We run autoclave lines for makers of laminated glass and build our own handling equipment. We need a driverless carrier that fetches a rack of glass, takes it into the autoclave and brings it back after the cycle.

1. Volume: 12 a year.
2. Racks weigh up to 15 t loaded. They are up to 5.6 m long and 2.8 m high, with the centre of mass up to 1.8 m above the floor. The tunnel beneath is 1,440 mm wide and 300 mm high, open at one end.
3. It must lift the rack unaided, within 15 s. The rack's feet need 50 mm of clearance for travel and 120 mm for setting down on supports.
4. Only what fits under the rack may enter the autoclave.
5. Parked size: at most 9.0 m long, 1.75 m wide and 3.6 m high. It must turn round within a clear circle of 14.5 m.
6. Own mass, ready to run: at most 7 t.
7. The hall floor has flush joints, and ramps of up to 3 % and 10 m long that may be entered at 45 degrees. Every driven wheel must keep its grip there. Laden, the brakes must hold on 8 %.
8. Duty: 5 km/h laden on the level; 40 racks a shift, each carried 200 m with an empty return of 200 m. Two shifts run back to back, with at most 15 minutes between them to restore energy. No exhaust indoors.
9. It finds its way without rails or wires in the floor. Markers on walls and columns are allowed.
10. People walk in the same aisles: ISO 3691-4 applies. It also needs manual remote control.
11. After a power failure, two people must be able to lower the rack and tow the carrier out.

# The design

**What the rack and the hall demand**

Lengths are in mm unless stated. Laden, I reckon with 21.9 t: 15 t of rack and about 6.9 t of carrier. At 1.5 % rolling resistance the level asks 21.9 × 9.81 × 0.015 = 3.2 kN, and a 3 % ramp asks 9.7 kN. A ramp entered at 45° tilts one axle against the other by 3 % × sin 45° = 2.1 %, or 1.2°.

**Decisions**

1. **A thin deck and a tall tractor.** A battery 784 high cannot go under a 300 tunnel. The deck therefore goes under the rack alone, and energy, drives and controls stand behind it. The deck is 1,360 wide with its top at 260, which leaves 40 at each side and above. It is 6,250 long, and its tail narrows to 1,130 to find the tunnel.

2. **The whole deck rises.** A fixed frame with a lifting table would split the 184 between floor plate and deck top; half the depth leaves less than half of the bending strength. Here the full depth works as one welded S355 box: 12 skins, 30 side bars and a 60 spine. The weakest section is at the wheel wells. With a 5.6 m rack flush with the tail, 31 kN/m × 1.88² / 2 = 55 kNm acts on 0.47 × 10⁶ mm³, or 117 MPa.

3. **Cylinders lie flat and work through levers.** An upright cylinder with the lift's stroke of 186 would be longer than the deck is deep. Four cylinders of 125/56 lie along the deck instead. The rear pair pushes the rockers that carry the load wheels; the front pair pulls the swing arms at the tractor. All arms are 360 and all levers 110, and a rod at each side ties front to rear, so the deck rises level.
   - Lift: 360 × (sin 18° + sin 12°) = 186.
   - Force at 185 bar: 2 × (227 + 181) = 816 kN. At the top, where the levers are worst, 816 × 103 / (360 × cos 12°) = 239 kN before friction. Rack and deck, about 18.5 t, need 181 kN.
   - Time: 57 stroke at 4.6 mm/s = 12.4 s.

4. **A parallelogram holds the tractor upright.** The tractor has one axle and would tip about a single hinge. Lower links parallel to the swing arms stop that, and pull about 86 kN each by estimate.

5. **Eight load wheels on rocking bogies.** With about 15 t on them, each carries 18 kN on a flat floor, on a tread 185 wide. Four wheels would double the load on tread and floor. The wheels are 250 in diameter and stay 10 below the lowered deck's top. The bogies share the load between axles; their 50 webs take the scrub of tight turns.

6. **The drive axle is a pendulum.** On the angled ramp, the ground under the 820 drive track differs by 17 from the bogies' plane. A rigid frame would have to twist that much or unload a wheel. The bed with both drive units, battery and pump rolls ±1.5° on two lengthwise pins of 50, then meets stops. Springs would let deck height and scanner planes wander with the load. The price is less resistance to tipping.

7. **Two driven, steered wheels.**
   - Drive: each 4.5 kW motor works through a 32:1 hub. Two wheels give 2 × 540 / 0.2 = 5.4 kN rated and 13 kN at peak. The peak needs a grip of only 0.19 on the 68 kN that these wheels carry laden.
   - Brakes: 60 × 32 × 2 / 0.2 = 19.2 kN. An 8 % slope pulls 17.2 kN, with no help from rolling resistance counted, and asks a grip of 0.25. Brakes of 54 Nm would hold 17.3 kN, with next to nothing in hand. Much stronger ones would overload the hubs, which are rated for 2,000 Nm and get 60 × 32 = 1,920 Nm. The brakes are only 45 long, because the encoders behind them nearly meet.
   - Steering: hydraulic, because the lift already needs a pump. A 560 Nm motor and 5:1 gearing give 2.8 kNm at most before losses; I rate them at 2.2 kNm. Turning a laden tyre on the spot asks about 0.6 × 34 kN × 45 = 0.9 kNm, with 45 as the mean radius of its contact patch. With 90° each way, the carrier turns about its bogies.

8. **An exchangeable lithium battery.** 80 V × 350 Ah = 28 kWh, of which 25 is usable. A shift takes about 20 kWh: 40 × 200 m × (3.2 + 1.0) kN = 9 kWh at the wheels, or 13 with losses, 5 for controls at 0.6 kW and 2 for the lift. A lead-acid battery of 40 kWh would weigh 1.3 t instead of 0.35 t and bring the carrier to 7.8 t. The lithium one costs more. Charging between shifts would take too long, so a fork truck draws the battery out through the rear door.

9. **Seeing over the rack and along the floor.** The navigation scanner's optic stands above 3.1 m on a mast, so it sees over a 2.8 m rack. Four safety scanners watch the deck, the way ahead of the tail, and the tractor's end and flanks. Four stop buttons and a radio receiver complete this.

10. **No power.** A hand pump of 10 cm³ lowers the deck in about 250 strokes (2.5 l) and turns a wheel 90° in 31. A sprung key puts the brakes on a back-up battery for towing; let go, they set. The tail's tow bar is out of reach inside the autoclave, so the tractor's rear wall has one too. The empty carrier asks 6.9 × 9.81 × 0.015 = 1.0 kN on the level; even 10 kN would put only 10,000 × 100 / 4 / 1,333 = 188 MPa on the 20 × 20 bar.

**Cables and hoses**

- Hoses and sensor cables cross the deck in welded ducts, and hang in loops between deck and tractor.
- Motor cables rise through the slewing rings.
- Leads between bed and frame have free length for the roll.

**Making twelve a year**

- No dedicated moulds or dies. Plates are laser-, plasma- or flame-cut; bars and tubes are sawn. Hood, door and housing are folded from sheet.
- Lugs and arms, 40 thick, are bored first and welded on mandrels, because the weldments are too large for our boring machine. Most pins therefore have 0.25 of play.
- Slewing-ring seats are faced after welding.
- Pins are 42CrMo4, induction-hardened and ground; flanged bushes are turned bronze.
- Bought: cylinders, motors, drive hubs, slewing rings, bearings, battery, valves, scanners and electronics.

**Assembly and service**

1. Weld deck, frame, bed and arms; paint them with the bores masked.
2. Build wheels, bogies and rockers; pin them into the deck with cylinders and rods.
3. Hang the bed in the frame's forks, then fit the drive units from below.
4. Shim and pin the deck to the tractor.
5. Fit tray, pump, housing, cabinet, tank and valves.
6. Set in the battery; hang door and hood; fit the mast.
7. Level the deck by the rods' hexagons: a sixth of a turn gives 3. Level the scanners.

Floor covers open to the front cylinders, and the rear ones lie open below, but the deck must stand on supports first.

**Check against the brief**

1. 12 a year: met, without dedicated tooling.
2. Rack: the tunnel is met, with 40 to spare at each side and above. For 15 t the lift's force is met, 239 kN against 181 kN. The deck's 117 MPa is about a third of the yield strength, but fatigue of the welds at the wheel wells, at 80 lifts a day, must be worked out before release. Tipping is to be tested; I estimate that the bogies alone hold 0.16 g sideways with the load's centre at 2 m. The speed in bends must be limited to suit.
3. Lift: met. Feet clear by 71 at the travelling height of 111, and by 146 at the top; 12.4 s.
4. Only the deck enters: met; it is 650 longer than the longest rack, so the crosshead stays outside.
5. Size: met, 8,150 × 1,570 × 3,250. Turning circle: met, 2 × √(6,380² + 690²) = 12.8 m.
6. Mass: not shown yet. I estimate about 6.9 t against 7 t: 6.8 t of parts and 0.1 t of oil, cables and weld metal. The deck's plates weigh most. Since the margin is small and these are estimates, the carrier must be weighed. If it is over, the deck's plates must become lighter and their stress be reckoned anew.
7. Floor: 1.2° of the 1.5° roll, met. The 3 % ramp needs peak torque, so motor heat over 10 m is to be tested. A laden 5 % slope is beyond it (14.0 kN). Holding on 8 %: met by calculation, 19.2 kN against 17.2 kN; the hold is to be tested.
8. Speed: met, 6 km/h. Energy for a shift: met by calculation. Battery change in 15 minutes: to be tested. No exhaust: met, the battery drives everything.
9. Guidance: to be tested in the hall.
10. ISO 3691-4: to be tested. Remote control: a radio receiver is fitted; its hand-held transmitter isn't in the model yet and must be added.
11. Lowering: provided for; to be tested with two people. Towing out: provided for, with the brake key and the tractor's own tow bar; to be tested as well.

Other weak spots: the relief valve may let up to about 21 t off the floor, so the pressure sensor on the valve block stops overloads; its limit must be taught with the test load. The bogies pitch but do not roll, so at the foot of an angled ramp one wheel of a pair can carry more than its 18 kN, at worst the pair's whole 37 kN. Treads and bearings must be checked for that with their makers.

design.py (build123d, millimetres) builds the pieces and their assembly, and ends with product, the parts list, where each made piece names the folder of its shop programs. Its other words: bodies: what moves as one, the first standing still; joins: how the copies of a body hold; joints: a tree, each at 0 in the pose drawn; stops: copies that meet at the end of a range; loops: pins that close a linkage; couples: gears, screws, belts and cables; rolls: how it runs on the floor; cables: drawn only; order: each copy with the way it comes from, and how far; show: about six seconds of the product at work; along: threaded on before the wire is fixed; carries: the load of its use; yearly: how many are made in a year; spec: the ratings, loads, sizes and flows of such a product; drives: what moves each axis; tools: tool points with their payload. Part 1 of 6:

FILE: design.py
"""Low platform carrier for laminated glass racks: 15 t, battery driven, laser guided.

x runs across the deck, y from the tail to the tractor, z up. The deck is lowered.
It is rated for hall floors with flush joints and slopes to 3 %."""

from collections import Counter
from functools import cache
from math import acos, asin, atan2, copysign, cos, degrees, hypot, pi, radians, sin, sqrt, tan

from build123d import *


def polar(radius, angle, about=(0, 0)):
    return about[0] + radius * cos(radians(angle)), about[1] + radius * sin(radians(angle))


def circle_of(diameter, count, first=0):
    return [polar(diameter / 2, first + 360 * k / count) for k in range(count)]


def grid(xs, ys):
    return [(x, y) for x in xs for y in ys]


SIDES = (1, -1)  # right, left
UP, DOWN, RIGHT, LEFT, AHEAD, ASTERN = (0, 0, 1), (0, 0, -1), (1, 0, 0), (-1, 0, 0), (0, 1, 0), (0, -1, 0)
PITCH = {4: 0.7, 5: 0.8, 6: 1, 8: 1.25, 10: 1.5, 12: 1.75, 16: 2, 24: 3}  # ISO metric coarse
CLEAR = {3: 3.4, 4: 4.5, 6: 6.6, 8: 9, 10: 11, 12: 13.5, 16: 17.5}  # ISO 273 medium
SUNK = {6: 13.5, 8: 18, 12: 27}  # countersinks for ISO 10642
RUN_FIT = 0.25  # taken off the pins (b11): their lugs are bored loose and welded on a mandrel, which holds them in line to 0.2
PRESS_FIT, LEAD, FACING = 0.08, 1, 2  # added to a pressed bush; lead-in chamfer; milled off a seat after welding
EDGE_BREAK, SMALL_HOLE = 0.3, 32  # cut edges that a hand meets are broken before they are coated; holes under that size are only deburred
SLIDE_FIT = 0.02  # taken off a journal (g6)
BUSH_CLOSES = 0.05  # a bush's bore is E6 after ISO 4379, and closes to H8 as it is pressed in

# Deck
DECK_W, DECK_L, DECK_TOP, SKIN = 1360, 6250, 260, 12
RIM_T, RIM_H, RIM_R = 30, 160, 8
UNDER = DECK_TOP - SKIN
KEEL = UNDER - RIM_H
INNER = DECK_W / 2 - RIM_T
TAIL_W, CORNER_ANGLE = 1130, 19
CORNER_L = (DECK_W - TAIL_W) / 2 / sin(radians(CORNER_ANGLE))
CORNER_Y = CORNER_L * cos(radians(CORNER_ANGLE))
TAIL_MITRE = (90 - CORNER_ANGLE) / 2
SLOT, SLOT_X, SLOT_Y, SLOT_Z, SLOT_R = (88, 38), 400, 512, 177, 6
EYE_NOTCH_W, LAMP_NOTCH_W, LAMP_X, NOTCH_TOP = 100, 110, 260, 213
TOW_BAR, TOW_Z = 20, 160
ARCH_START, ARCH_RAMP, ARCH_END, ARCH_TOP = 1660, 70, 1880, 124
HATCH, HATCH_R, HATCH_AT, HATCH_T, HATCH_SCREWS = (100, 290), 40, (530, 390), 8, [(0, -122), (0, 122)]
WELL_X, WELL_W, WELL_Y, WELL_ARMS_W, WELL_ARMS_Y = 340, 450, (1530, 2020), 550, (1700, 1995)
SPINE_T, SPINE_L, LAP_END = 60, 6000, 6520
BAY_W = INNER - SPINE_T / 2
TAIL_RIBS_Y, BAYS, LONG_WEB_X, COPE = (700, 1440), 5, 300, 45
HOSE_X, HOSE_Z, HOSE_DUCT, ROD_NOTCH = 405, 160, (60, 4), (90, 93)
CABLE_DUCT, DUCT_ENDS, DUCT_LAP, DUCT_BORE = (30, 2), (1400, 5900), 40, 22
COPE_X, COPE_Z = (SPINE_T + CABLE_DUCT[0]) / 2, UNDER - CABLE_DUCT[0] / 2
FLOOR_W, ACCESS_X, ACCESS, ACCESS_LAP, ACCESS_T = 1330, 315, (330, 400), 35, 6
SLOT_WELD, SLOT_WELD_PITCH = (100, 24), 300  # the floors are welded to the spine through these
ACCESS_SCREWS = grid((-183, 183), (-190, 0, 190))
PAD = (130, 320, 30)
SHELF, SHELF_HOLES, SENSOR_H = (90, 80, 8), [(-30, 58), (30, 58)], 36

# Safety scanners: one looks out under the tail, and two under the tractor's far corners, round its end and along its flanks
SCANNER, SCANNER_HEAD, SCANNER_HOLES = (106, 48, 100), 52, [(44, -40), (-44, 40)]
PERCH_T, PERCH_OUT, TAIL_PERCH_IN, CORNER_PERCH_IN = 12, 58, 95, 150  # the square shelf that a scanner hangs under, from the scanner's axis
LEVEL_T, LEVEL_IN, LEVEL_GAP = 8, 78, 4  # the plate between them tilts 1 degree each way, on three screws that pull and three that push
PULL_SCREWS, JACK_SCREWS = [(-65, 42), (-70, -58), (42, -65)], [(-65, 27), (-58, -70), (27, -65)]
SCAN_Z, SCANNER_LEAD_X = 80, 620  # the corners' planes are set, unladen, to 88 at the tail; 15 t bring them down to 71 there
GUARD_T, GUARD_R, GUARD_BORE, GUARD_RELIEF, GUARD_FOOT_R = 25, 70, 100, 5, 25  # a steel ring round each head, 3 lower than the optic
GUARD_SCREWS, GUARD_POST, POST_THREAD = [(130, 0), (170, 0)], (70, 40), 20
GUARD_Z = KEEL - SKIN
PERCH_Z = SCAN_Z + SCANNER_HEAD / 2 + SCANNER[1] + LEVEL_T + LEVEL_GAP
TAIL_SCANNER = (-SPINE_T / 2 - TAIL_PERCH_IN, TAIL_RIBS_Y[0] - SKIN / 2 - PERCH_OUT)  # this far back, its guard clears the foot of a 3 % ramp by 15

# Load wheels and bogies
WHEEL_D, WHEEL_W, HUB_D = 250, 185, 200
WEB_T = 50  # laden wheels that scrub in a tight turn put 110 MPa on its weld; one wheel alone, 240 MPa on the axle's seat
BOGIE_Y, AXLE_HALF, BOGIE_ROCK, BEAM, BEAM_R, BEAM_RISE = 1770, 160, 2, (80, 90, 430), 10, 5
BEARING, HUB_RECESS, HUB_BORE = (50, 90, 23), (160, 30), 80  # roller bearing 22210
AXLE_SEAT = 52  # pressed into the web, so that the bearing seats pass it unharmed
WHEEL_X = WEB_T / 2 + 3 + WHEEL_W / 2
BEARING_X = WHEEL_W / 2 - HUB_RECESS[1] - BEARING[2] / 2
AXLE_END = WHEEL_X + BEARING_X + BEARING[2] / 2

# Lift linkage, as (y, z)
ARM, ARM_ANGLE, LEVER, LIFT_ANGLE = 360, 18, 110, 30
PLATE, GAP = 40, 52
GRIP = 2 * PLATE + GAP
FORK = (PLATE + GAP) / 2
TUBE_D, TUBE_BORE, TUBE_L, RING_R, EYE_R, BOSS_R = 110, 70, 530, 70, 40, 48
PIVOT_D, LINK_PIN_D = 60, 50
PIVOT_BEARING, PIVOT_BALL = (90, 36), (80, 44)  # GE 60 after ISO 12240-1, across and wide: it follows the pin, which bows 0.7 degrees
LINK_BUSH, BOGIE_BUSH = (60, 19, 76, 4), (60, 38, 76, 4)  # seat, its depth, flange, its thickness
PIVOT_SHIM_D, LUG_SHIM_D, SHIM_T, END_PLAY = 75, 62, 1.5, 1  # DIN 988; chosen on assembly from 0.5 to 3, to leave that play
PIVOT_SPAN = BAY_W / 2 - PLATE - SHIM_T - (END_PLAY + PIVOT_BALL[1]) / 2  # from a tube's middle to each bearing's
TRUNNION, TRUNNION_PRESS, TRUNNION_OUT, PULLER_HOLES = (45, 60), 0.04, 53, [(0, -15), (0, 15)]  # a bogie pin's seat, 45 s6, and its depth
KEEPER, KEEPER_SLOT, KEEPER_BITE, KEEPER_PLAY, KEEPER_PITCH, PIN_HEAD = (30, 90, 8), 8.5, 6, 0.1, 60, 18  # axle holder after DIN 15058
ARM_X = 240
CYL_X, ROD_X, FRONT_CYL_X = WELL_X - ARM_X + FORK, WELL_X + ARM_X - FORK, 230
LUG_X = (SPINE_T / 2 + PLATE / 2, INNER - PLATE / 2)
LINK_X = LUG_X[0] + FORK
ROCKER = (BOGIE_Y + ARM * cos(radians(ARM_ANGLE)), 95)
BOGIE = polar(ARM, 180 - ARM_ANGLE, ROCKER)
LEAN = LIFT_ANGLE / 2
ROCKER_TIP = polar(LEVER, 90 - LEAN, ROCKER)
SWING = (6450, ROCKER[1] + 2 * LEVER * cos(radians(LEAN)))
SWING_TIP = polar(LEVER, LEAN - 90, SWING)
SWING_END = polar(ARM, ARM_ANGLE, SWING)
LINK_FOOT = (SWING[0], 110)
LINK_END = polar(ARM, ARM_ANGLE, LINK_FOOT)
CROSS_TUBE, CROSS_AT = (100, 10), 230
AXLE_DROP = BOGIE[1] - WHEEL_D / 2
PIVOT_LUG, PIVOT_FLAT, CAP, CAP_SCREWS, CAP_THREAD = (220, 140), 20, (200, 40, 20), (-70, 70), 32
LINK_LUG_BACK, LINK_SPACER = 150, 80
ROD_D, ROD_WALL, ROD_TUBE_L, PLUG_HEAD, PLUG_SPIGOT, ROD_THREAD = 75, 12, 4000, 40, 30, (36, 3)
ROD_MIDDLE = (ROCKER_TIP[0] + SWING_TIP[0]) / 2
ROD_REACH = (SWING_TIP[0] - ROCKER_TIP[0] - ROD_TUBE_L) / 2 - PLUG_HEAD
ROD_EYE_NECK, ROD_EYE_L, EYE_W, EYE_BUSH = 55, round(ROD_REACH + 55), GAP - 2, (55, 40)  # wrapped bush, ISO 3547
ROD_EYE_THREAD, PLUG_FLATS, PLUG_HEXAGON = 100, 60, 22
CYL_BORE, CYL_ROD, CYL_D, CYL_CLOSED, CYL_BARREL, ANCHOR_Z, ANCHOR_BACK = 125, 56, 140, 560, (62, 305), 142, 70
LIFT_BAR, HOLD_BAR = 185, 210  # the lift's relief valve, and the cylinders' load-holding valves
CYL_RUN = sqrt(CYL_CLOSED**2 - (ROCKER_TIP[1] - ANCHOR_Z) ** 2)
TIP_TRAVEL = 2 * LEVER * sin(radians(LEAN))
STROKE = hypot(CYL_RUN + TIP_TRAVEL, ROCKER_TIP[1] - ANCHOR_Z) - CYL_CLOSED
REAR_ANCHOR = (ROCKER_TIP[0] + CYL_RUN, ANCHOR_Z)
FRONT_ANCHOR = (SWING_TIP[0] - TIP_TRAVEL - CYL_RUN, ANCHOR_Z)
BULKHEADS_Y = (REAR_ANCHOR[0] + ANCHOR_BACK + PLATE / 2, FRONT_ANCHOR[0] - ANCHOR_BACK - PLATE / 2)
RIBS_Y = [BULKHEADS_Y[0] + (BULKHEADS_Y[1] - BULKHEADS_Y[0]) * k / BAYS for k in range(1, BAYS)]
SEAMS_Y = (BULKHEADS_Y[0], RIBS_Y[2])  # the top is three plates that fit the laser, butt-welded and ground flush
ACCESS_Y = (sum(TAIL_RIBS_Y) / 2, BULKHEADS_Y[1] + PLATE / 2 + ACCESS[1] / 2 + 20)

# Crosshead
HEAD_W, HEAD_TOP, HEAD_T, HEAD_BEND, HEAD_EAR_R = 1470, 450, 10, 15, 40
HEAD_L, HEAD_END_T = 285, 20  # it rises past the tractor's flat front, 30 to 48 from it and under nothing
JIG_HOLES = grid((-60, 60), (-120, 100))  # the welding jig holds the webs in line by these
HEAD_IN = DECK_L + HEAD_T
HEAD_SLOT, HEAD_SLOT_X, HEAD_SLOT_Z = (80, 48), 480, 362
VISOR, VISOR_Z, VISOR_SCREWS, SCANNER_SCREWS, RECESS_DEPTH = (270, 57, 4), 344, (-122, 122), (-35, 35), 110
PORT_D, PORT_COVER, PORT_SCREWS = 120, (166, 6), circle_of(144, 4, 45)

# Tractor frame
FRAME_X, FRAME_T, FRAME_Y, FRAME_Z = 725, 20, (6565, 8100), (90, 720)
FRAME_IN = FRAME_X - FRAME_T
WALL_Y, WALL_T, WALL_FLANGE = 6880, 30, (110, 30)
WALLS_IN = (WALL_Y + WALL_T, FRAME_Y[1] - FRAME_T)
WALL_RIB, WALL_RIB_NOSE, STRINGER = (300, 70), (90, 170), 50  # the rib's edge, as (x, depth), tapers clear of the steered motors
APRON_T, APRON_SLOT, APRON_SLOT_TOP = 4, 52, 550
BED_TOP, BED_T, BED_KEEL, BED_ROOM = 560, 30, (20, 80), 10
BED_Y, BED_HALF = (WALLS_IN[0] + BED_ROOM, WALLS_IN[1] - BED_ROOM), FRAME_IN - STRINGER - BED_ROOM
SILL, SILL_Z, SILL_GAP = (16, 40), 700, 4  # washers, chosen on assembly, fill the gap at the housing's screws
HOUSING_SCREWS_Y, HOUSING_HOLE = (7330, 7670, 8010), 10
WHEEL_ARCH_R, ARCH_COVER_R, ARCH_SCREWS = 230, 275, [polar(254, a) for a in (-15, 37.5, 90, 142.5, 195)]
SWITCH_R, SWITCH_X, SWITCH_THREAD = 150, 14, (18, 1)
LOWERED_ANGLE, TRAVEL_ANGLE = 1.5, 18  # it travels with the deck up by 111 at most, so that the tail's scanner stays under 200; higher, it only creeps
LINK_EDGE = degrees(asin(BOSS_R / SWITCH_R))  # the link covers each switch from the lowered deck up to that angle; then its lower edge uncovers it
SWITCHES = [polar(SWITCH_R, 180 + ARM_ANGLE + LINK_EDGE - a) for a in (LOWERED_ANGLE, TRAVEL_ANGLE)]
RAIL, RAIL_X = (60, 160, 10), 200
BATTERY, BATTERY_Y = (1028, 711, 784), 7666  # DIN 43536 tray for 80 V
TRAY, TRAY_T, TRAY_FLARE, TRAY_SCREWS_Y = (1000, 800, 115), 8, 20, (-375, 375)
BEARER_X, BEARER_T, FORK_GAP, HORN_H, BATTERY_PLAY = 230, 20, 70, 30, 3
TRAY_Z = BED_TOP + RAIL[1]
BATTERY_Z = TRAY_Z + TRAY_T + FORK_GAP

# The bed is a pendulum axle: it rolls on two lengthwise pins, so that both drive wheels keep their load on a warped floor
ROLL_Z, BED_ROLL, ROLL_STOP_X, BED_BEAM_END, BED_BEAM_PAD = 390, 1.5, 600, 40, 60
ROLL_Y = (WALLS_IN[0] + GRIP / 2, WALLS_IN[1] - GRIP / 2)
BED_RISE, BED_BEAM_JIG = BED_TOP - BED_T - ROLL_Z, grid((-240, -80, 80, 240), (80,))
ROLL_STOP_Z = ROLL_Z + (BED_RISE - BED_BEAM_END) * cos(radians(BED_ROLL)) - ROLL_STOP_X * sin(radians(BED_ROLL))

# Drive and steering
TRACK, DRIVE_Y, DRIVE_D, DRIVE_W, RIM_D, GEAR_RATIO = 820, 7400, 400, 160, 305, 32
MODULE, RING_TEETH, PINION_TEETH, BACKLASH, PINION_ANGLE = 5, 90, 18, 0.3, 62
ROOT_CURVE = [(0.4, 0.2), (0.2, 0.7), (0.08, 1.5), (0, 3)]  # modules above the root, degrees beside the flank
MESH = MODULE * (RING_TEETH + PINION_TEETH) / 2
RING_H, RING_RISE, RING_PILOT, RING_SEAT = 50, 10, 260, 356
RING_Z = BED_TOP - BED_T + FACING - RING_H - RING_RISE
INNER_BOLTS, OUTER_BOLTS, RING_DOWELS, DOWEL_D = circle_of(304, 12, 15), circle_of(390, 12), circle_of(390, 2, 15), 12
CARRIER_T, CARRIER_R, CHEEK_X, CHEEK_R, DRIVE_PILOT, CABLE_WAY = 30, 215, 100, 150, 150, 90
CARRIER_Z = RING_Z - CARRIER_T + FACING
CARRIER_ISLAND, CARRIER_JIG = 340, grid((-90, 20), (-90, 90))  # the middle is not faced: jig and mill hold the plate there
TAB_W, TAB_R, PEG_D, STEER = 50, 285, 40, 90
PEG_ANGLE = STEER + 2 + degrees(asin((TAB_W + PEG_D) / 2 / MESH))
GEAR_BOLTS, MOTOR_BOLTS, WHEEL_BOLTS, BRAKE_BOLTS = circle_of(260, 8, 22.5), circle_of(214, 4, 45), circle_of(236, 8), circle_of(132, 3, 30)
MOTOR_L, BRAKE_L, RIM_WEB, HUB_PILOT = 190, 45, 25, 200
CHEEK_T, MOTOR_SEAT, MOTOR_SUNK = 40, 238, 10  # the motor's flange is sunk into the cheek, so that the two motors swing past each other
MOTOR_X = CHEEK_X + CHEEK_T - MOTOR_SUNK
SUN_SPLINE, BRAKE_SPLINE, SPLINE_PLAY = (6, 23, 28, 6), (6, 21, 25, 5), 0.06  # ISO 14 medium, sliding fit: teeth, root, tip, width
MOTOR_STUB, SUN_END, SUN_SOCKET, DISC_D, DISC_Z = (-52, -18), 112, 36, 110, (3, 13)
ORBIT_PILOT, ORBIT_SHAFT, ORBIT_KEY, ORBIT_BOLTS, PINION_H = 82.5, 32, (8, 10, 45), circle_of(106.4, 4, 45), 52  # ISO 3019-1 pilot 82, four bolts
ENCODER_SHAFT, ENCODER_SCREWS, BRIDGE_T, BRIDGE_SCREWS = 12, [(0, -38), (0, 38)], 6, [(175, 0), (215, 0)]

# Hood, housing and mast
BODY_IN, SKIRT_Z = FRAME_X + SILL[0] + SILL_GAP, 680
HOOD_Y, HOOD_TOP, HOOD_T, HOOD_BEVEL, HOOD_CORNER = 6560, 1455, 2, 90, (70, 120)
VENT_D, VENT_Z, LOCK_Z, LOCK_D = 410, 1055, 748, 48
COWL, COWL_AT, COWL_T = (285, 390, 35), (492, 1150), 2
HANDLE_Y, HANDLE_H, HANDLE_SCREWS = 6700, 47, (-120, 120)
LOCK_THREAD, LOCK_GRIP, CAM, CAM_SQUARE = (22, 1.5), 10, (16, 45, 4), 8
HINGE, KNUCKLE_R, HINGE_GAP, HINGE_SCREWS = (80, 45), 8, 3, [(-25, 34), (25, 34)]  # one leaf; hood and door share it
HOOD_HINGE, HOOD_RIB_X, HOOD_RIB_T, HOOD_OPEN = (7150, HOOD_TOP + KNUCKLE_R), 630, 5, 65
STRUT_FOOT, STRUT_HEAD, STRUT_W = (6850, 740), (6920, 1230), 25  # the gas springs give 200 to 300 Nm, the hood's 50 kg ask 190 to 230
HOUSING_Y, HOUSING_TOP, HOUSING_T, HOUSING_BEND, ROOF_T = 7250, 1775, 6, 8, 8
STAND_AT, STAND, STAND_HEAD = (-528, 1470), (125, 270, 4), (185, 82)
STAND_SCREWS, RADIO_SCREWS = [(0, 30), (0, 140)], [(-108, 229), (48, 229)]
PLUG_AT, PLUG_SCREWS, LEAD_HOLE = (480, 1520), [(-55, 0), (-15, 0)], (460, 1650)
DOOR_PLUG_AT = (575, 1645)  # the battery's own plug, just inside the door and under its lintel
MAST_Y, MAST_X, MAST_ANGLE, MAST_H, LEG, MAST_PLATE_T = 7325, 720, 25, 1215, (50, 80, 3), 10
MAST_Z, LEG_HOLE = HOUSING_TOP + MAST_PLATE_T, 34  # the right leg takes the cables; both vent the housing
MAST_HEAD_X = MAST_X - MAST_H * tan(radians(MAST_ANGLE))
FOOT_SCREWS, NAV_SCREWS, GUSSET = grid((-175, -60), (-56, 56)), grid((-42, 42), (-42, 42)), (102, 365, 6)
LEADS_AT, LEAD_PITCH, LEAD_SLOT = (318, 36), 28, (70, 40)  # where the battery's leads come down before the wall
DOOR_W, DOOR_TOP, DOOR_T, PORTAL_T, DOOR_LAP, DOOR_FLANGE = 1120, 1690, 2, 8, 10, 16
DOOR_HINGES = grid((DOOR_W / 2 + DOOR_LAP + HINGE_GAP,), (900, 1600))
DOOR_LOCK, DOOR_HANDLE, BUFFER_AT, BUFFER, VENT_SLOT = (-530, 1200), (-450, 1200), (675, 1200), (30, 50), (100, 10)
SIDE_STOP, REAR_STOP, DISPLAY_AT, DISPLAY_SCREWS = (7335, 1600), (675, 1500), (-675, 1250), grid((-48, 48), (-68, 68))
KEY_AT, BACKUP_AT = (-675, 1400), (-620, 1000)  # the key that frees the brakes for towing, and its battery
BUTTON_HOLE = 22.5  # IEC 60947-5-1

# Under the hood
SHELF_TOP = SKIRT_Z + SKIN
HOSE_PORT_Y, HOSE_HOLE, CABLE_PORT_X, CABLE_PORT_D = 6830, (100, 60), 250, 60
TANK, TANK_AT, TANK_T, TANK_BASE_T, TANK_LID_T, TANK_THREAD = (400, 180, 580), (-470, 6675), 3, 8, 20, (33, 2)
TANK_SCREWS, TANK_PORTS_X = grid((-218, 218), (-65, 65)), (-135, 0, 135)
TANK_MOUTH, TANK_FLANGE_T, GASKET_T, GASKET_SQUEEZE = (340, 120), 10, 2, 0.4
LID_SCREWS = grid((-184, -62, 62, 184), (-74, 74)) + grid((-184, 184), (0,))
DRAIN_AT, DRAIN_THREAD = (-160, 0), (20, 1.5)
COOLER, COOLER_Y, COOLER_SCREWS, COOLER_FOOT_SCREWS = (420, 65), 6615, [(-150, 0), (150, 0)], [(-205, 85), (205, 85)]
VALVE_AT, VALVE_SCREWS, VALVE_BODY = (470, 6660), grid((-160, 160), (-45, 45)), (280, 130, 150)
GAUGE_AT, GAUGE_THREAD, HAND_PUMP_Z, HAND_PUMP_THREAD = (-42, -30), (14, 1.5, 12), 75, (22, 1.5, 25)  # ports after ISO 6149: size, pitch, depth
PUMP_PIVOT, PUMP_LEVER, PUMP_SWING = (-18, 50), (14, 400), 45
HORN_AT, PUMP_Y, PUMP_FEET, MOUNT_H = (0, 6800), 7015, grid((-190, 190), (-75, 75)), 30
PANEL, PANEL_Z, PANEL_SCREWS = (860, 500, 8), 1110, grid((-412, 412), (-60, 232))
CABINET, CABINET_T, CABINET_FLANGE, CABINET_SCREWS = (880, 520, 200), 2, 55, grid((-480, 480), (-200, 200))
CABINET_FRAME, CABINET_LID_SCREWS = 30, grid((-400, 0, 400), (-245, 245))
CLINCH = {4: (5.4, 7.9, 2), 6: (8.7, 11, 4)}  # self-clinching nuts: hole, body, its height
FAN_AT, FAN_HOLE, FAN_T, FAN_SCREWS = (165, 115), 125, 22, grid((-68, 68), (-68, 68))
INVERTERS_AT, INVERTER_SCREWS = [(x, -160) for x in (280, 0, -280)], grid((-105, 105), (-72, 72))
CONTROLLERS_AT, CONTROLLER_SCREWS = [(140, 5), (-140, 5)], [(-100, 0), (100, 0)]
FUSE_AT, CONTACTOR_AT, CONVERTER_AT, SAFETY_AT, BOARD_AT, RELAY_AT = (348, 140), (235, 150), (90, 150), (-90, 150), (-275, 165), (-365, 150)
RELEASE_AT, UNIT_SCREWS = (-300, 10), [(0, -58), (0, 58)]
BOARD, BOARD_HOLES, STANDOFF_H = (100, 70, 1.6), grid((-45, 45), (-30, 30)), 10
BOARD_SOCKETS = grid((-26, 0, 26), (-24,))  # supply, enable, link

LOW = (Align.CENTER, Align.CENTER, Align.MIN)
HIGH = (Align.CENTER, Align.CENTER, Align.MAX)
FOOT = (Align.CENTER, Align.MIN)
CORNER = (Align.MIN, Align.MIN)
CUT = Mode.SUBTRACT


# ---------------------------------------------------------------- outlines and features that pieces share


def outline(*points, on=Plane.XY):
    """A closed outline through (x, y), or (x, y, radius) for a rounded corner."""
    with BuildSketch(on) as shape:
        with BuildLine():
            Polyline(*[p[:2] for p in points], close=True)
        make_face()
        for x, y, radius in (p for p in points if len(p) == 3):
            fillet(shape.vertices().sort_by_distance((x, y, 0))[0], radius)
    return shape.sketch


def mirrored(*points):
    """The right half of an outline, completed about x = 0."""
    return [*points, *[(-p[0], *p[1:]) for p in reversed(points)]]


def belt(*circles):
    """The outline of a taut belt round circles (x, y, r), given anticlockwise."""
    pairs = list(zip(circles, circles[1:] + circles[:1]))
    normals = [degrees(atan2(b[1] - a[1], b[0] - a[0]) - acos((a[2] - b[2]) / hypot(b[0] - a[0], b[1] - a[1]))) for a, b in pairs]
    with BuildSketch() as shape:
        with BuildLine():
            for k, (a, b) in enumerate(pairs):
                CenterArc(a[:2], a[2], normals[k - 1], (normals[k] - normals[k - 1]) % 360)
                Line(polar(a[2], normals[k], a), polar(b[2], normals[k], b))
        make_face()
    return shape.sketch


def folded(points, thickness, radius, on=Plane.XY):
    """The section of a folded sheet: one face follows the points, and the metal lies to their left."""
    face = [Vector(*p) for p in points]
    ways = [(b - a).normalized() for a, b in zip(face, face[1:])]
    lefts = [Vector(-w.Y, w.X) for w in ways]
    shifts = [lefts[0], *[(a + b) / (1 + a.dot(b)) for a, b in zip(lefts, lefts[1:])], lefts[-1]]
    back = [p + s * thickness for p, s in zip(face, shifts)]
    outer = [a.cross(b).Z > 0 for a, b in zip(ways, ways[1:])]

    def rounded(line, is_outer):
        bends = [(p.X, p.Y, radius + thickness * (o == is_outer)) for p, o in zip(line[1:-1], outer)]
        return [(line[0].X, line[0].Y), *bends, (line[-1].X, line[-1].Y)]

    return outline(*rounded(face, True), *reversed(rounded(back, False)), on=on)


def half_section(*points):
    """The (radius, z) section of a round piece."""
    return outline(*points, on=Plane.XZ)


def sleeve_section(outer, bore, low, high, edge=LEAD):
    a, b = bore / 2, outer / 2
    return half_section((a + edge, low), (b - edge, low), (b, low + edge), (b, high - edge), (b - edge, high), (a + edge, high), (a, high - edge), (a, low + edge))


def gear_outline(teeth):
    """Involute teeth of 20 degrees, the first on +x."""
    pitch = MODULE * teeth / 2
    base, root, tip = pitch * cos(radians(20)), pitch - 1.25 * MODULE, pitch + MODULE

    def half_angle(r):
        roll = acos(min(base / r, 1))
        return degrees((pi * MODULE - BACKLASH) / 4 / pitch + tan(radians(20)) - radians(20) - tan(roll) + roll)

    start = max(base, root)
    radii = [start + (tip - start) * (k / 4) ** 1.5 for k in range(5)]
    with BuildLine() as tooth:
        for way in SIDES:
            flank = [polar(r, way * half_angle(r)) for r in radii]
            Spline(*flank)
            if root < base:  # the root's rounding, as the hob leaves it
                Spline(flank[0], *[polar(root + MODULE * high, way * (half_angle(root) + wide)) for high, wide in ROOT_CURVE])
        foot = half_angle(root) + ROOT_CURVE[-1][1] * (root < base)
        CenterArc((0, 0), tip, -half_angle(tip), 2 * half_angle(tip))
        CenterArc((0, 0), root, foot, 360 / teeth - 2 * foot)
    return Face(Wire([edge.rotate(Axis.Z, 360 * k / teeth) for k in range(teeth) for edge in tooth.edges()]))


def holes(diameter, points):
    """Round holes in the open sketch."""
    with Locations(*points):
        Circle(diameter / 2, mode=CUT)


def lead_in(part, diameter):
    """Chamfers both mouths of the bores of that size."""
    chamfer(part.edges().filter_by(GeomType.CIRCLE).filter_by(lambda e: abs(e.radius - diameter / 2) < 0.001), LEAD)


def rims(*faces):
    """The cut edges round these faces and their openings; screw holes and the lines of bends are left out."""
    edges = [edge for face in faces for wire in face.wires() if wire.length > SMALL_HOLE * pi for edge in wire.edges()]
    return [edge for edge, count in Counter(edges).items() if count == 1]


def broadest(part, count=2):
    """The two sides of a plate, or so many faces of a folded sheet."""
    return part.faces().sort_by(SortBy.AREA)[-count:]


def break_edges(edges, seams_y=()):
    """Chamfers these cut edges of the open part; those in a butt seam are left for the weld."""
    chamfer([edge for edge in edges if all(abs(edge.center().Y - y) > 0.01 for y in seams_y)], EDGE_BREAK)


@cache
def blind_thread(size, depth):
    """The room of a blind tapped hole under z = 0, with its pilot and drill point."""
    core, floor = round(size - PITCH[size], 1) / 2, depth + 3 * PITCH[size]
    with BuildPart() as room:
        revolve(half_section((0, 0), (size / 2, 0), (size / 2, -depth), (core, -depth), (core, -floor), (0, -floor - core * tan(radians(20)))), Axis.Z)
    return room.part


def keeper_centre(pin):
    return pin / 2 - KEEPER_BITE + KEEPER[0] / 2


def keeper_holes(centre, pin, angle):
    """The two screws of a keeper that lies from the pin toward that angle."""
    return [polar(KEEPER_PITCH / 2, angle + 90 * k, polar(keeper_centre(pin), angle, centre)) for k in SIDES]


# ---------------------------------------------------------------- deck weldment


def rim_bar(length, start=0, end=0):
    """Round-edged flat along x with its outer face on y = 0, mitred by those angles."""
    with BuildPart() as bar:
        with BuildSketch(Plane.YZ):
            RectangleRounded(RIM_T, RIM_H, RIM_R, align=CORNER)
        extrude(amount=length)
        extrude(outline((0, 0), (length, 0), (length - RIM_T * tan(radians(end)), RIM_T), (RIM_T * tan(radians(start)), RIM_T)), RIM_H, dir=(0, 0, 1), mode=Mode.INTERSECT)
    return bar.part


def tail_windows():
    """Sensor slots and the two notches, on the tail's face."""
    with BuildSketch() as shape:
        with Locations(*[(TAIL_W / 2 + s * SLOT_X, SLOT_Z - KEEL) for s in SIDES]):
            RectangleRounded(*SLOT, SLOT_R)
        for x, width in ((0, EYE_NOTCH_W), (LAMP_X, LAMP_NOTCH_W)):
            with Locations((TAIL_W / 2 + x, -15)):
                RectangleRounded(width, NOTCH_TOP - KEEL + 15, SLOT_R, align=FOOT)
    return shape.sketch


def make_tail_bar():
    with BuildPart() as bar:
        add(rim_bar(TAIL_W, TAIL_MITRE, TAIL_MITRE))
        extrude(Plane.XZ * tail_windows(), RIM_T, both=True, mode=CUT)
    return bar.part


def make_corner_bar():
    return rim_bar(CORNER_L, TAIL_MITRE, CORNER_ANGLE)


def side_windows():
    """The side sensor's slot, and the relief beside the bogie."""
    start, end, top = ARCH_START - CORNER_Y, ARCH_END - CORNER_Y + 12, ARCH_TOP - KEEL
    with BuildSketch() as shape:
        with Locations((SLOT_Y - CORNER_Y, SLOT_Z - KEEL)):
            RectangleRounded(*SLOT, SLOT_R)
        add(outline((start - ARCH_RAMP, -top, SLOT_R), (end, -top, SLOT_R), (end, top, SLOT_R), (start + ARCH_RAMP, top, 30)))
    return shape.sketch


def make_tail_side():
    with BuildPart() as bar:
        add(rim_bar(ARCH_END - CORNER_Y))
        extrude(Plane.XZ * side_windows(), RIM_T, both=True, mode=CUT)
    return bar.part


def make_side_bar():
    return rim_bar(LAP_END - ARCH_END)


def flat_bar(length, width, height):
    with BuildPart() as bar:
        Box(length, width, height, align=LOW)
    return bar.part


def make_spine():
    return flat_bar(SPINE_L, SPINE_T, RIM_H)


def make_tow_bar():
    return flat_bar(EYE_NOTCH_W, TOW_BAR, TOW_BAR)


def make_tail_top():
    edge, mitre = DECK_W / 2 - RIM_R, RIM_R * tan(radians(TAIL_MITRE))
    with BuildPart() as top:
        with BuildSketch():
            add(outline(*mirrored((TAIL_W / 2 - mitre, RIM_R), (edge, CORNER_Y + RIM_R * tan(radians(CORNER_ANGLE / 2))), (edge, SEAMS_Y[0]))))
            for s in SIDES:
                for width, (near, far) in ((WELL_W, WELL_Y), (WELL_ARMS_W, WELL_ARMS_Y)):
                    with Locations((s * WELL_X, near)):
                        RectangleRounded(width, far - near, SKIN, align=FOOT, mode=CUT)
                with Locations((s * HATCH_AT[0], HATCH_AT[1])):
                    RectangleRounded(*HATCH, HATCH_R, mode=CUT)
        extrude(amount=SKIN)
        break_edges(top.edges().group_by(Axis.Z)[-1], [SEAMS_Y[0]])
    return top.part


def make_middle_top():
    with BuildPart() as top:
        with BuildSketch():
            Rectangle(DECK_W - 2 * RIM_R, SEAMS_Y[1] - SEAMS_Y[0], align=FOOT)
        extrude(amount=SKIN)
        break_edges(top.edges().group_by(Axis.Z)[-1].filter_by(Axis.Y))
    return top.part


def make_front_top():
    with BuildPart() as top:
        with BuildSketch():
            Rectangle(DECK_W - 2 * RIM_R, HEAD_IN - SEAMS_Y[1], align=FOOT)
            Rectangle(VISOR[0], HEAD_IN + RECESS_DEPTH - 10 - SEAMS_Y[1], align=FOOT)  # the floor of the scanner's recess
        extrude(amount=SKIN)
        break_edges(top.edges().group_by(Axis.Z)[-1], [0])
    return top.part


def rib(thickness, ways, halved=False):
    """A plate from the spine to the side, coped for the cables' duct; with ways for the hoses' duct and the rod."""
    with BuildPart() as plate:
        with BuildSketch():
            add(outline((0, 0), (BAY_W, 0), (BAY_W, RIM_H), (COPE, RIM_H), (COPE, RIM_H - COPE, 12), (0, RIM_H - COPE)))
            if ways:
                holes(HOSE_DUCT[0] + (0.4 if halved else 2), [(HOSE_X - SPINE_T / 2, HOSE_Z - KEEL)])
                with Locations((ROD_X - SPINE_T / 2, RIM_H)):
                    RectangleRounded(ROD_NOTCH[0], 2 * ROD_NOTCH[1], 20, mode=CUT)
            if halved:
                with Locations((LONG_WEB_X - SPINE_T / 2, 0)):
                    Rectangle(SKIN + 0.4, RIM_H, mode=CUT)
        extrude(amount=thickness / 2, both=True)
    return plate.part


def make_tail_rib():
    return rib(SKIN, ways=False)


def make_rib():
    return rib(SKIN, ways=True, halved=True)


def make_bulkhead():
    return rib(PLATE, ways=True)


def make_long_web():
    start = BULKHEADS_Y[0] + PLATE / 2
    with BuildPart() as web:
        with BuildSketch():
            Rectangle(BULKHEADS_Y[1] - PLATE / 2 - start, RIM_H, align=CORNER)
            with Locations(*[(y - start, RIM_H) for y in RIBS_Y]):
                Rectangle(SKIN + 0.4, RIM_H, mode=CUT)
        extrude(amount=SKIN / 2, both=True)
    return web.part


def floor_plate(start, end, access_y=None, open_end=False, driver_holes=(), guard_holes=()):
    with BuildPart() as floor:
        with BuildSketch():
            Rectangle(FLOOR_W, end - start, align=FOOT)
            for s in SIDES if access_y else ():
                with Locations((s * ACCESS_X, access_y - ACCESS[1] / 2 - start - 18 * open_end)):
                    RectangleRounded(ACCESS[0], ACCESS[1] + 150 * open_end, SKIN, align=FOOT, mode=CUT)
                holes(6, [(s * ACCESS_X + x, access_y - start + y) for x, y in ACCESS_SCREWS])
            count = round((end - start) / SLOT_WELD_PITCH)
            with Locations((0, (end - start) / 2)), GridLocations(0, (end - start) / count, 1, count):
                SlotOverall(*SLOT_WELD, rotation=90, mode=CUT)
            if driver_holes:
                holes(20, [(x, y - start) for x, y in driver_holes])
            if guard_holes:
                holes(12, [(x, y - start) for x, y in guard_holes])
        extrude(amount=SKIN)
        break_edges(rims(floor.faces().sort_by(Axis.Z)[0]), [BULKHEADS_Y[1] - start])
    return floor.part


def make_tail_floor():
    return floor_plate(*TAIL_RIBS_Y, ACCESS_Y[0], driver_holes=[(SPINE_T / 2 + y, ACCESS_Y[0] + x) for x, y in SHELF_HOLES],
                       guard_holes=[polar(far, 90, TAIL_SCANNER) for far, _ in GUARD_SCREWS])


def make_middle_floor():
    return floor_plate(*BULKHEADS_Y)


def make_front_floor():
    return floor_plate(BULKHEADS_Y[1], HEAD_IN, ACCESS_Y[1], open_end=True)


def make_floor_cover():
    with BuildPart() as cover:
        with BuildSketch():
            RectangleRounded(ACCESS[0] + 2 * ACCESS_LAP, ACCESS[1] + 2 * ACCESS_LAP, 20)
        extrude(amount=-ACCESS_T)
        with Locations(*ACCESS_SCREWS):
            CounterSinkHole(CLEAR[6] / 2, SUNK[6] / 2, counter_sink_angle=90)
        break_edges(rims(*broadest(cover)))
    return cover.part


def make_lifting_pad():
    with BuildPart() as pad:
        with BuildSketch():
            RectangleRounded(*PAD[:2], 20)
            holes(24, [(0, 0)])  # takes an M24 hoist ring
            holes(8, HATCH_SCREWS)
        extrude(amount=PAD[2])
    return pad.part


def make_deck_cover():
    with BuildPart() as cover:
        with BuildSketch():
            RectangleRounded(HATCH[0] - 6, HATCH[1] - 6, HATCH_R - 3)
        extrude(amount=-HATCH_T)
        with Locations(*HATCH_SCREWS):
            CounterSinkHole(CLEAR[8] / 2, SUNK[8] / 2, counter_sink_angle=90)
    return cover.part


def make_sensor_shelf():
    with BuildPart() as shelf:
        with BuildSketch():
            add(outline(*mirrored((SHELF[0] / 2, 0), (SHELF[0] / 2, SHELF[1], 8))))
            holes(6, SHELF_HOLES)
        extrude(amount=SHELF[2])
    return shelf.part


def perch(inward):
    """A shelf about its scanner's axis."""
    with BuildPart() as shelf:
        with BuildSketch():
            with Locations((-inward, -inward)):
                RectangleRounded(inward + PERCH_OUT, inward + PERCH_OUT, 8, align=CORNER)
            holes(6, PULL_SCREWS)
        extrude(amount=PERCH_T)
    return shelf.part


def make_scanner_shelf():
    return perch(TAIL_PERCH_IN)


def make_corner_shelf():
    return perch(CORNER_PERCH_IN)


def make_levelling_plate():
    """A tenth of a turn at one pair of its screws moves the plane by 7 at the far end of the vehicle."""
    side = LEVEL_IN + SCANNER[0] / 2
    with BuildPart() as plate:
        with BuildSketch():
            with Locations((-LEVEL_IN, -LEVEL_IN)):
                RectangleRounded(side, side, 6, align=CORNER)
            holes(CLEAR[6], PULL_SCREWS)
            holes(6, JACK_SCREWS + SCANNER_HOLES)
        extrude(amount=LEVEL_T)
    return plate.part


def guard_blank():
    with BuildPart() as guard:
        with BuildSketch():
            add(belt((0, 0, GUARD_R), (*GUARD_SCREWS[1], GUARD_FOOT_R)))
            holes(GUARD_BORE, [(0, 0)])
            holes(CLEAR[12], GUARD_SCREWS)
        extrude(amount=-GUARD_T)
    return guard.part


def make_scanner_guard():
    """It hangs by its foot, which lies in the scanner's blind sector; the ring is faced down, clear of the beam."""
    with BuildPart() as guard:
        add(guard_blank())
        Cylinder(GUARD_R + GUARD_RELIEF, GUARD_RELIEF, align=HIGH, mode=CUT)
        with Locations(Plane.XY.offset(-GUARD_T)), Locations(*GUARD_SCREWS):
            Cone(SUNK[12] / 2, CLEAR[12] / 2, (SUNK[12] - CLEAR[12]) / 2, align=LOW, mode=CUT)
    return guard.part


POST_MIDDLE = (GUARD_SCREWS[0][0] + GUARD_SCREWS[1][0]) / 2


def make_guard_post():
    """It stands on z = 0, and reaches up to a corner's shelf."""
    with BuildPart() as post:
        Box(*GUARD_POST, PERCH_Z - GUARD_Z, align=LOW)
        with Locations(*[Location((x - POST_MIDDLE, y, 0), (180, 0, 0)) for x, y in GUARD_SCREWS]):
            add(blind_thread(12, POST_THREAD), mode=CUT)
    return post.part


def make_pivot_lug():
    """The rocker's pin lies in a seat that is open below."""
    half, top, r = PIVOT_LUG[0] / 2, PIVOT_LUG[1] - PIVOT_FLAT, PIVOT_D / 2
    with BuildPart() as lug:
        with BuildSketch():
            add(outline(*mirrored((half, -PIVOT_FLAT), (half, top, 25))))
            Circle(r, mode=CUT)
            Rectangle(PIVOT_D, PIVOT_FLAT, align=(Align.CENTER, Align.MAX), mode=CUT)
        extrude(amount=PLATE / 2, both=True)
        with Locations(*[Plane.XZ.shift_origin((x, 0, 0)).offset(PIVOT_FLAT) for x in CAP_SCREWS]):
            add(blind_thread(16, CAP_THREAD), mode=CUT)
    return lug.part


def make_pivot_cap():
    with BuildPart() as cap:
        Box(*CAP, align=LOW)
        with Locations(*[(x, 0, CAP[2]) for x in CAP_SCREWS]):
            Hole(CLEAR[16] / 2)
    return cap.part


def bored_plate(shape, bores, keepers=()):
    """A link plate: bores (diameter, centre) for pins, bushes and tubes, and M10 holes for keepers."""
    with BuildPart() as plate:
        with BuildSketch():
            add(shape)
            for diameter, centre in bores:
                holes(diameter, [centre])
            for pair in keepers:
                holes(10, pair)
        extrude(amount=PLATE / 2, both=True)
        for diameter in {d for d, _ in bores}:
            lead_in(plate, diameter)
    return plate.part


def make_anchor_lug():
    shape = outline((ANCHOR_BACK, KEEL + 2 - ANCHOR_Z), (ANCHOR_BACK, UNDER - ANCHOR_Z), (-BOSS_R, UNDER - ANCHOR_Z), (-BOSS_R, KEEL + 2 - ANCHOR_Z, 40))
    return bored_plate(shape, [(LINK_PIN_D, (0, 0))], [keeper_holes((0, 0), LINK_PIN_D, 90)])


def lug_outline(back, half_base):
    """A round nose about the pin, and a straight foot toward +x."""
    angle = degrees(atan2(half_base, back) + acos(BOSS_R / hypot(back, half_base)))
    with BuildSketch() as shape:
        with BuildLine():
            Polyline(polar(BOSS_R, -angle), (back, -half_base), (back, half_base), polar(BOSS_R, angle))
            CenterArc((0, 0), BOSS_R, angle, 360 - 2 * angle)
        make_face()
    return shape.sketch


def make_deck_link_lug():
    return bored_plate(lug_outline(LINK_LUG_BACK, BOSS_R), [(LINK_PIN_D, (0, 0))], [keeper_holes((0, 0), LINK_PIN_D, 0)])


def make_link_spacer():
    return flat_bar(GAP, LINK_SPACER, LINK_SPACER)

def crosshead_blank():
    half, low = HEAD_W / 2, VISOR_Z - VISOR[1] / 2
    with BuildPart() as shell:
        extrude(folded([(HEAD_L, HEAD_TOP), (0, HEAD_TOP), (0, KEEL)], HEAD_T, HEAD_BEND, Plane.YZ), half, both=True)
        with BuildSketch(Plane.XZ):
            Rectangle(DECK_W + 1, DECK_TOP, align=FOOT)  # it stands astride the deck
            add(outline(*mirrored((VISOR[0] / 2, DECK_TOP - 1), (VISOR[0] / 2, low), (100, low), (100, low + VISOR[1] - 2))))  # the scanner's window
            with Locations(*[(s * HEAD_SLOT_X, HEAD_SLOT_Z) for s in SIDES]):
                RectangleRounded(*HEAD_SLOT, SLOT_R)
            with Locations(*[(x, VISOR_Z) for x in VISOR_SCREWS]):
                Circle(3)
        extrude(amount=-HEAD_T, mode=CUT)
        ears = shell.edges().filter_by(Axis.Y).group_by(Axis.Z)[0].sort_by(Axis.X)
        fillet([ears[0], ears[-1]], HEAD_EAR_R)
    return shell.part


def make_crosshead_shell():
    with BuildPart() as shell:
        add(crosshead_blank())
        break_edges(rims(*broadest(shell, 6)))
    return shell.part


def head_outline(bottom, notch=()):
    """A plate that stands under the shell, about the swing arms' pivot."""
    front, top, rear = HEAD_IN - SWING[0], HEAD_TOP - HEAD_T - SWING[1], DECK_L + HEAD_L - SWING[0]
    return outline((front, bottom - SWING[1]), (rear, bottom - SWING[1], 50), (rear, top), (front + HEAD_BEND, top), (front, top - HEAD_BEND), *notch)


def head_web(bottom, notch=()):
    with BuildSketch() as shape:
        add(head_outline(bottom, notch))
        holes(CLEAR[12], JIG_HOLES)
    return shape.sketch


def make_crosshead_end():
    with BuildPart() as end:
        with BuildSketch():
            add(head_outline(KEEL + HEAD_EAR_R))
            holes(PORT_D, [(0, 0)])
            holes(8, PORT_SCREWS)
        extrude(amount=HEAD_END_T / 2, both=True)
        break_edges(rims(*broadest(end)))
    return end.part


def make_outer_web():
    return bored_plate(head_web(KEEL), [(PIVOT_D, (0, 0))], [keeper_holes((0, 0), PIVOT_D, 90)])


def make_inner_web():
    front, top, low = HEAD_IN - SWING[0], VISOR_Z + 36 - SWING[1], UNDER - SWING[1]
    recess = [(front, top), (front + RECESS_DEPTH, top, 8), (front + RECESS_DEPTH, low, 8), (front, low)]
    return bored_plate(head_web(LINK_FOOT[1] - 55, recess), [(PIVOT_D, (0, 0)), (LINK_PIN_D, (0, LINK_FOOT[1] - SWING[1]))])


def make_pin_cover():
    with BuildPart() as cover:
        with BuildSketch():
            Circle(PORT_COVER[0] / 2)
            holes(CLEAR[8], PORT_SCREWS)
        extrude(amount=PORT_COVER[1])
    return cover.part


def make_scanner_visor():
    with BuildPart() as visor:
        with BuildSketch():
            RectangleRounded(*VISOR[:2], 4)
            holes(CLEAR[6], [(x, 0) for x in VISOR_SCREWS + SCANNER_SCREWS])
        extrude(amount=VISOR[2])
    return visor.part


# ---------------------------------------------------------------- lift linkage and load wheels

TUBE_SEAT, SADDLE_ANGLE, WELD_BEVEL = (TUBE_D + 0.2, (0, 0)), 60, 12  # the tubes are turned all over


def make_rocker_arm():
    end, tip = (-ARM, 0), polar(LEVER, 90 - LEAN + ARM_ANGLE)
    shape = belt((0, 0, RING_R), (*tip, EYE_R), (*end, BOSS_R))
    return bored_plate(shape, [TUBE_SEAT, (BOGIE_BUSH[0], end), (LINK_PIN_D, tip)])


def make_swing_arm():
    end, tip = (ARM, 0), polar(LEVER, LEAN - 90 - ARM_ANGLE)
    shape = belt((0, 0, RING_R), (*tip, EYE_R), (*end, BOSS_R))
    keepers = [keeper_holes(end, LINK_PIN_D, 180), keeper_holes(tip, LINK_PIN_D, 90 + LEAN - ARM_ANGLE)]
    return bored_plate(shape, [TUBE_SEAT, (LINK_PIN_D, end), (LINK_PIN_D, tip)], keepers)


def cheek_blank():
    """A saddle on half of the tube: the load wheels pass the other half."""
    tip = (LEVER, 0)
    with BuildSketch() as shape:
        add(belt((0, 0, RING_R), (*tip, EYE_R)))
        Rectangle(2 * LEVER, LEVER, rotation=SADDLE_ANGLE, align=FOOT, mode=CUT)
        Circle(TUBE_D / 2, mode=CUT)
    return bored_plate(shape.sketch, [(LINK_PIN_D, tip)], [keeper_holes(tip, LINK_PIN_D, 180)])


def make_lever_cheek():
    """Both bevels are welded full, round the horns too, and ground flush under the keeper: 15 t put 67 MPa on their throats."""
    with BuildPart() as cheek:
        add(cheek_blank())
        with Locations(Plane.XY.offset(PLATE / 2), Plane.YX.offset(PLATE / 2)):
            Cone(TUBE_D / 2, TUBE_D / 2 + WELD_BEVEL, WELD_BEVEL, align=HIGH, mode=CUT)
    return cheek.part


def make_lower_link():
    return bored_plate(belt((0, 0, BOSS_R), (ARM, 0, BOSS_R)), [(LINK_BUSH[0], (0, 0)), (LINK_BUSH[0], (ARM, 0))])


PIVOT_SEAT, PIVOT_SHOULDER = PIVOT_BEARING[0] - 0.03, PIVOT_SPAN - PIVOT_BEARING[1] / 2  # 90 N7


def make_torque_tube():
    half, seat, ball, floor = TUBE_L / 2, PIVOT_SEAT / 2, PIVOT_BALL[0] / 2 - 1, PIVOT_SHOULDER - 8  # the ball tilts in the second step
    end = [(TUBE_BORE / 2, floor), (ball, floor), (ball, PIVOT_SHOULDER), (seat, PIVOT_SHOULDER), (seat, half - LEAD), (seat + LEAD, half),
           (TUBE_D / 2 - LEAD, half), (TUBE_D / 2, half - LEAD)]
    with BuildPart() as tube:
        revolve(half_section(*end, *[(r, -z) for r, z in reversed(end)]), Axis.Z)
    return tube.part


def round_tube(diameter, wall, length):
    with BuildPart() as tube:
        with BuildSketch():
            Circle(diameter / 2)
            Circle(diameter / 2 - wall, mode=CUT)
        extrude(amount=length / 2, both=True)
    return tube.part


def make_cross_member():
    return round_tube(*CROSS_TUBE, 2 * (ROD_X - FORK - PLATE / 2))


def make_rod_tube():
    return round_tube(ROD_D, ROD_WALL, ROD_TUBE_L)


def make_hose_duct():
    """The hoses are pushed through it, across the deck's closed bays."""
    return round_tube(*HOSE_DUCT, BULKHEADS_Y[1] - BULKHEADS_Y[0] + PLATE + 10)


def make_cable_duct():
    """It lies in the corner of spine and top, through all the closed bays, and is open to a floor cover at each end."""
    return round_tube(*CABLE_DUCT, DUCT_ENDS[1] - DUCT_ENDS[0])


def make_rib_sleeve():
    return round_tube(*CABLE_DUCT, 2 * DUCT_LAP)


def rod_plug_profile():
    bore, spigot, r = ROD_THREAD[0] / 2, ROD_D / 2 - ROD_WALL - 0.25, ROD_D / 2
    return [(bore, -PLUG_SPIGOT), (spigot - LEAD, -PLUG_SPIGOT), (spigot, LEAD - PLUG_SPIGOT), (spigot, 0), (r - 3, 0), (r, 3), (r, PLUG_HEAD - 5),
            (PLUG_FLATS / 2 - 1, PLUG_HEAD), (bore, PLUG_HEAD)]


def make_rod_plug():
    """A spanner on its hexagon turns the pinned rod, with the deck on stands: a sixth of a turn sets the deck's level by 3."""
    with BuildPart() as plug:
        revolve(half_section(*rod_plug_profile()), Axis.Z)
        with BuildSketch(Plane.XY.offset(PLUG_HEAD)):
            Circle(ROD_D)
            RegularPolygon(PLUG_FLATS / 2, 6, major_radius=False, mode=CUT)
        extrude(amount=-PLUG_HEXAGON, mode=CUT)
    return plug.part


def make_left_hand_plug():
    """At the rod's front end; only the hand of its thread differs."""
    return make_rod_plug()


def rod_eye_profile():
    head, shank = EYE_R, ROD_THREAD[0] / 2
    return [(0, -EYE_R), (head - 10, -EYE_R), (head, 10 - EYE_R), (head, ROD_EYE_NECK - 10), (head - 10, ROD_EYE_NECK), (shank, ROD_EYE_NECK),
            (shank, ROD_EYE_L - 2), (shank - 2, ROD_EYE_L), (0, ROD_EYE_L)]


def make_rod_eye():
    """Its pin lies along x."""
    with BuildPart() as head:
        revolve(half_section(*rod_eye_profile()), Axis.Z)
        Box(EYE_W, 2 * ROD_D, 2 * ROD_EYE_L + 2, mode=Mode.INTERSECT)
        with BuildSketch(Plane.YZ):
            Circle(EYE_BUSH[0] / 2)
        extrude(amount=ROD_D, both=True, mode=CUT)
        lead_in(head, EYE_BUSH[0])
    return head.part


def make_left_hand_eye():
    """At the rod's front end; only the hand of its thread differs."""
    return make_rod_eye()


def bush(bore, sizes):
    """A flanged bush, pressed in up to z = 0."""
    seat, depth, flange, thick = sizes
    a, b, c = (bore + BUSH_CLOSES) / 2, (seat + PRESS_FIT) / 2, flange / 2
    with BuildPart() as part:
        revolve(half_section((a + LEAD, -depth), (b - 0.5, -depth), (b, 2 - depth), (b, 0), (c, 0), (c, thick - 0.5), (c - 0.5, thick), (a + LEAD, thick), (a, thick - LEAD), (a, LEAD - depth)), Axis.Z)
    return part.part


def make_link_bush():
    return bush(LINK_PIN_D, LINK_BUSH)


def make_bogie_bush():
    return bush(LINK_PIN_D, BOGIE_BUSH)


def pin_profile(diameter, low, high, land=None):
    """Between the two heights of land, the pin is the full size for its bearings."""
    r, full = (diameter - RUN_FIT) / 2, (diameter - SLIDE_FIT) / 2
    journal = [(r, land[0] - 1), (full, land[0]), (full, land[1]), (r, land[1] + 1)] if land else []
    return [(0, low), (r - 1.5, low), (r, low + 3), *journal, (r, high - LEAD), (r - LEAD, high), (0, high)]


GREASE_CORE, GREASE_THREAD, GREASE_CROSS = 9, 12, 5  # M10x1 for a DIN 71412 nipple
EYE_GREASE, BOGIE_GREASE = GRIP / 2, ARM_X - BEAM[2] / 2
LINK_GRIP, SWING_GRIP, LAND = GRIP - 1, BAY_W - 2, PIVOT_SPAN + PIVOT_BALL[1] / 2


def greaseway(top, outlet):
    """Its room: down from the nipple at the height top, and out toward +x."""
    core, floor = GREASE_CORE / 2, outlet - 3
    with BuildPart() as way:
        revolve(half_section((0, top), (5, top), (5, top - GREASE_THREAD), (core, top - GREASE_THREAD), (core, floor), (0, floor - core * tan(radians(20)))), Axis.Z)
        with BuildSketch(Plane.YZ), Locations((0, outlet)):
            Circle(GREASE_CROSS / 2)
        extrude(amount=LINK_PIN_D)
    return way.part


def kept_pin(diameter, grip, grease_at=None, land=None):
    """A pin that goes in to z = -grip, slotted on +x for its keeper, with a greaseway to the bush."""
    with BuildPart() as pin:
        revolve(half_section(*pin_profile(diameter, -grip, PIN_HEAD, land)), Axis.Z)
        with Locations((diameter / 2 - KEEPER_BITE - KEEPER_PLAY, 0, 0)):
            Box(KEEPER_BITE + 1, diameter, KEEPER_SLOT, align=(Align.MIN, Align.CENTER, Align.MIN), mode=CUT)
        if grease_at:
            add(greaseway(PIN_HEAD, -grease_at), mode=CUT)
    return pin.part


def make_link_pin():
    return kept_pin(LINK_PIN_D, LINK_GRIP, EYE_GREASE)


PULLER_THREAD = 15


def bogie_pin_profile():
    seat, r, low = (TRUNNION[0] + TRUNNION_PRESS) / 2, (LINK_PIN_D - SLIDE_FIT) / 2, -TRUNNION[1]
    return [(0, low), (seat - LEAD, low), (seat, low + 3), (seat, -1), (seat + 1, 0), (r, 0), (r, TRUNNION_OUT - LEAD), (r - LEAD, TRUNNION_OUT), (0, TRUNNION_OUT)]


def make_bogie_pin():
    """It is pressed into the beam up to z = 0, through the arm's bush, and so cannot cock; two M10 screws draw it out."""
    with BuildPart() as pin:
        revolve(half_section(*bogie_pin_profile()), Axis.Z)
        add(greaseway(TRUNNION_OUT, BOGIE_GREASE), mode=CUT)
        with Locations(*[(x, y, TRUNNION_OUT) for x, y in PULLER_HOLES]):
            add(blind_thread(10, PULLER_THREAD), mode=CUT)
    return pin.part


SWING_LAND = (-BAY_W / 2 - LAND, LAND - BAY_W / 2)


def make_swing_pin():
    return kept_pin(PIVOT_D, SWING_GRIP, land=SWING_LAND)
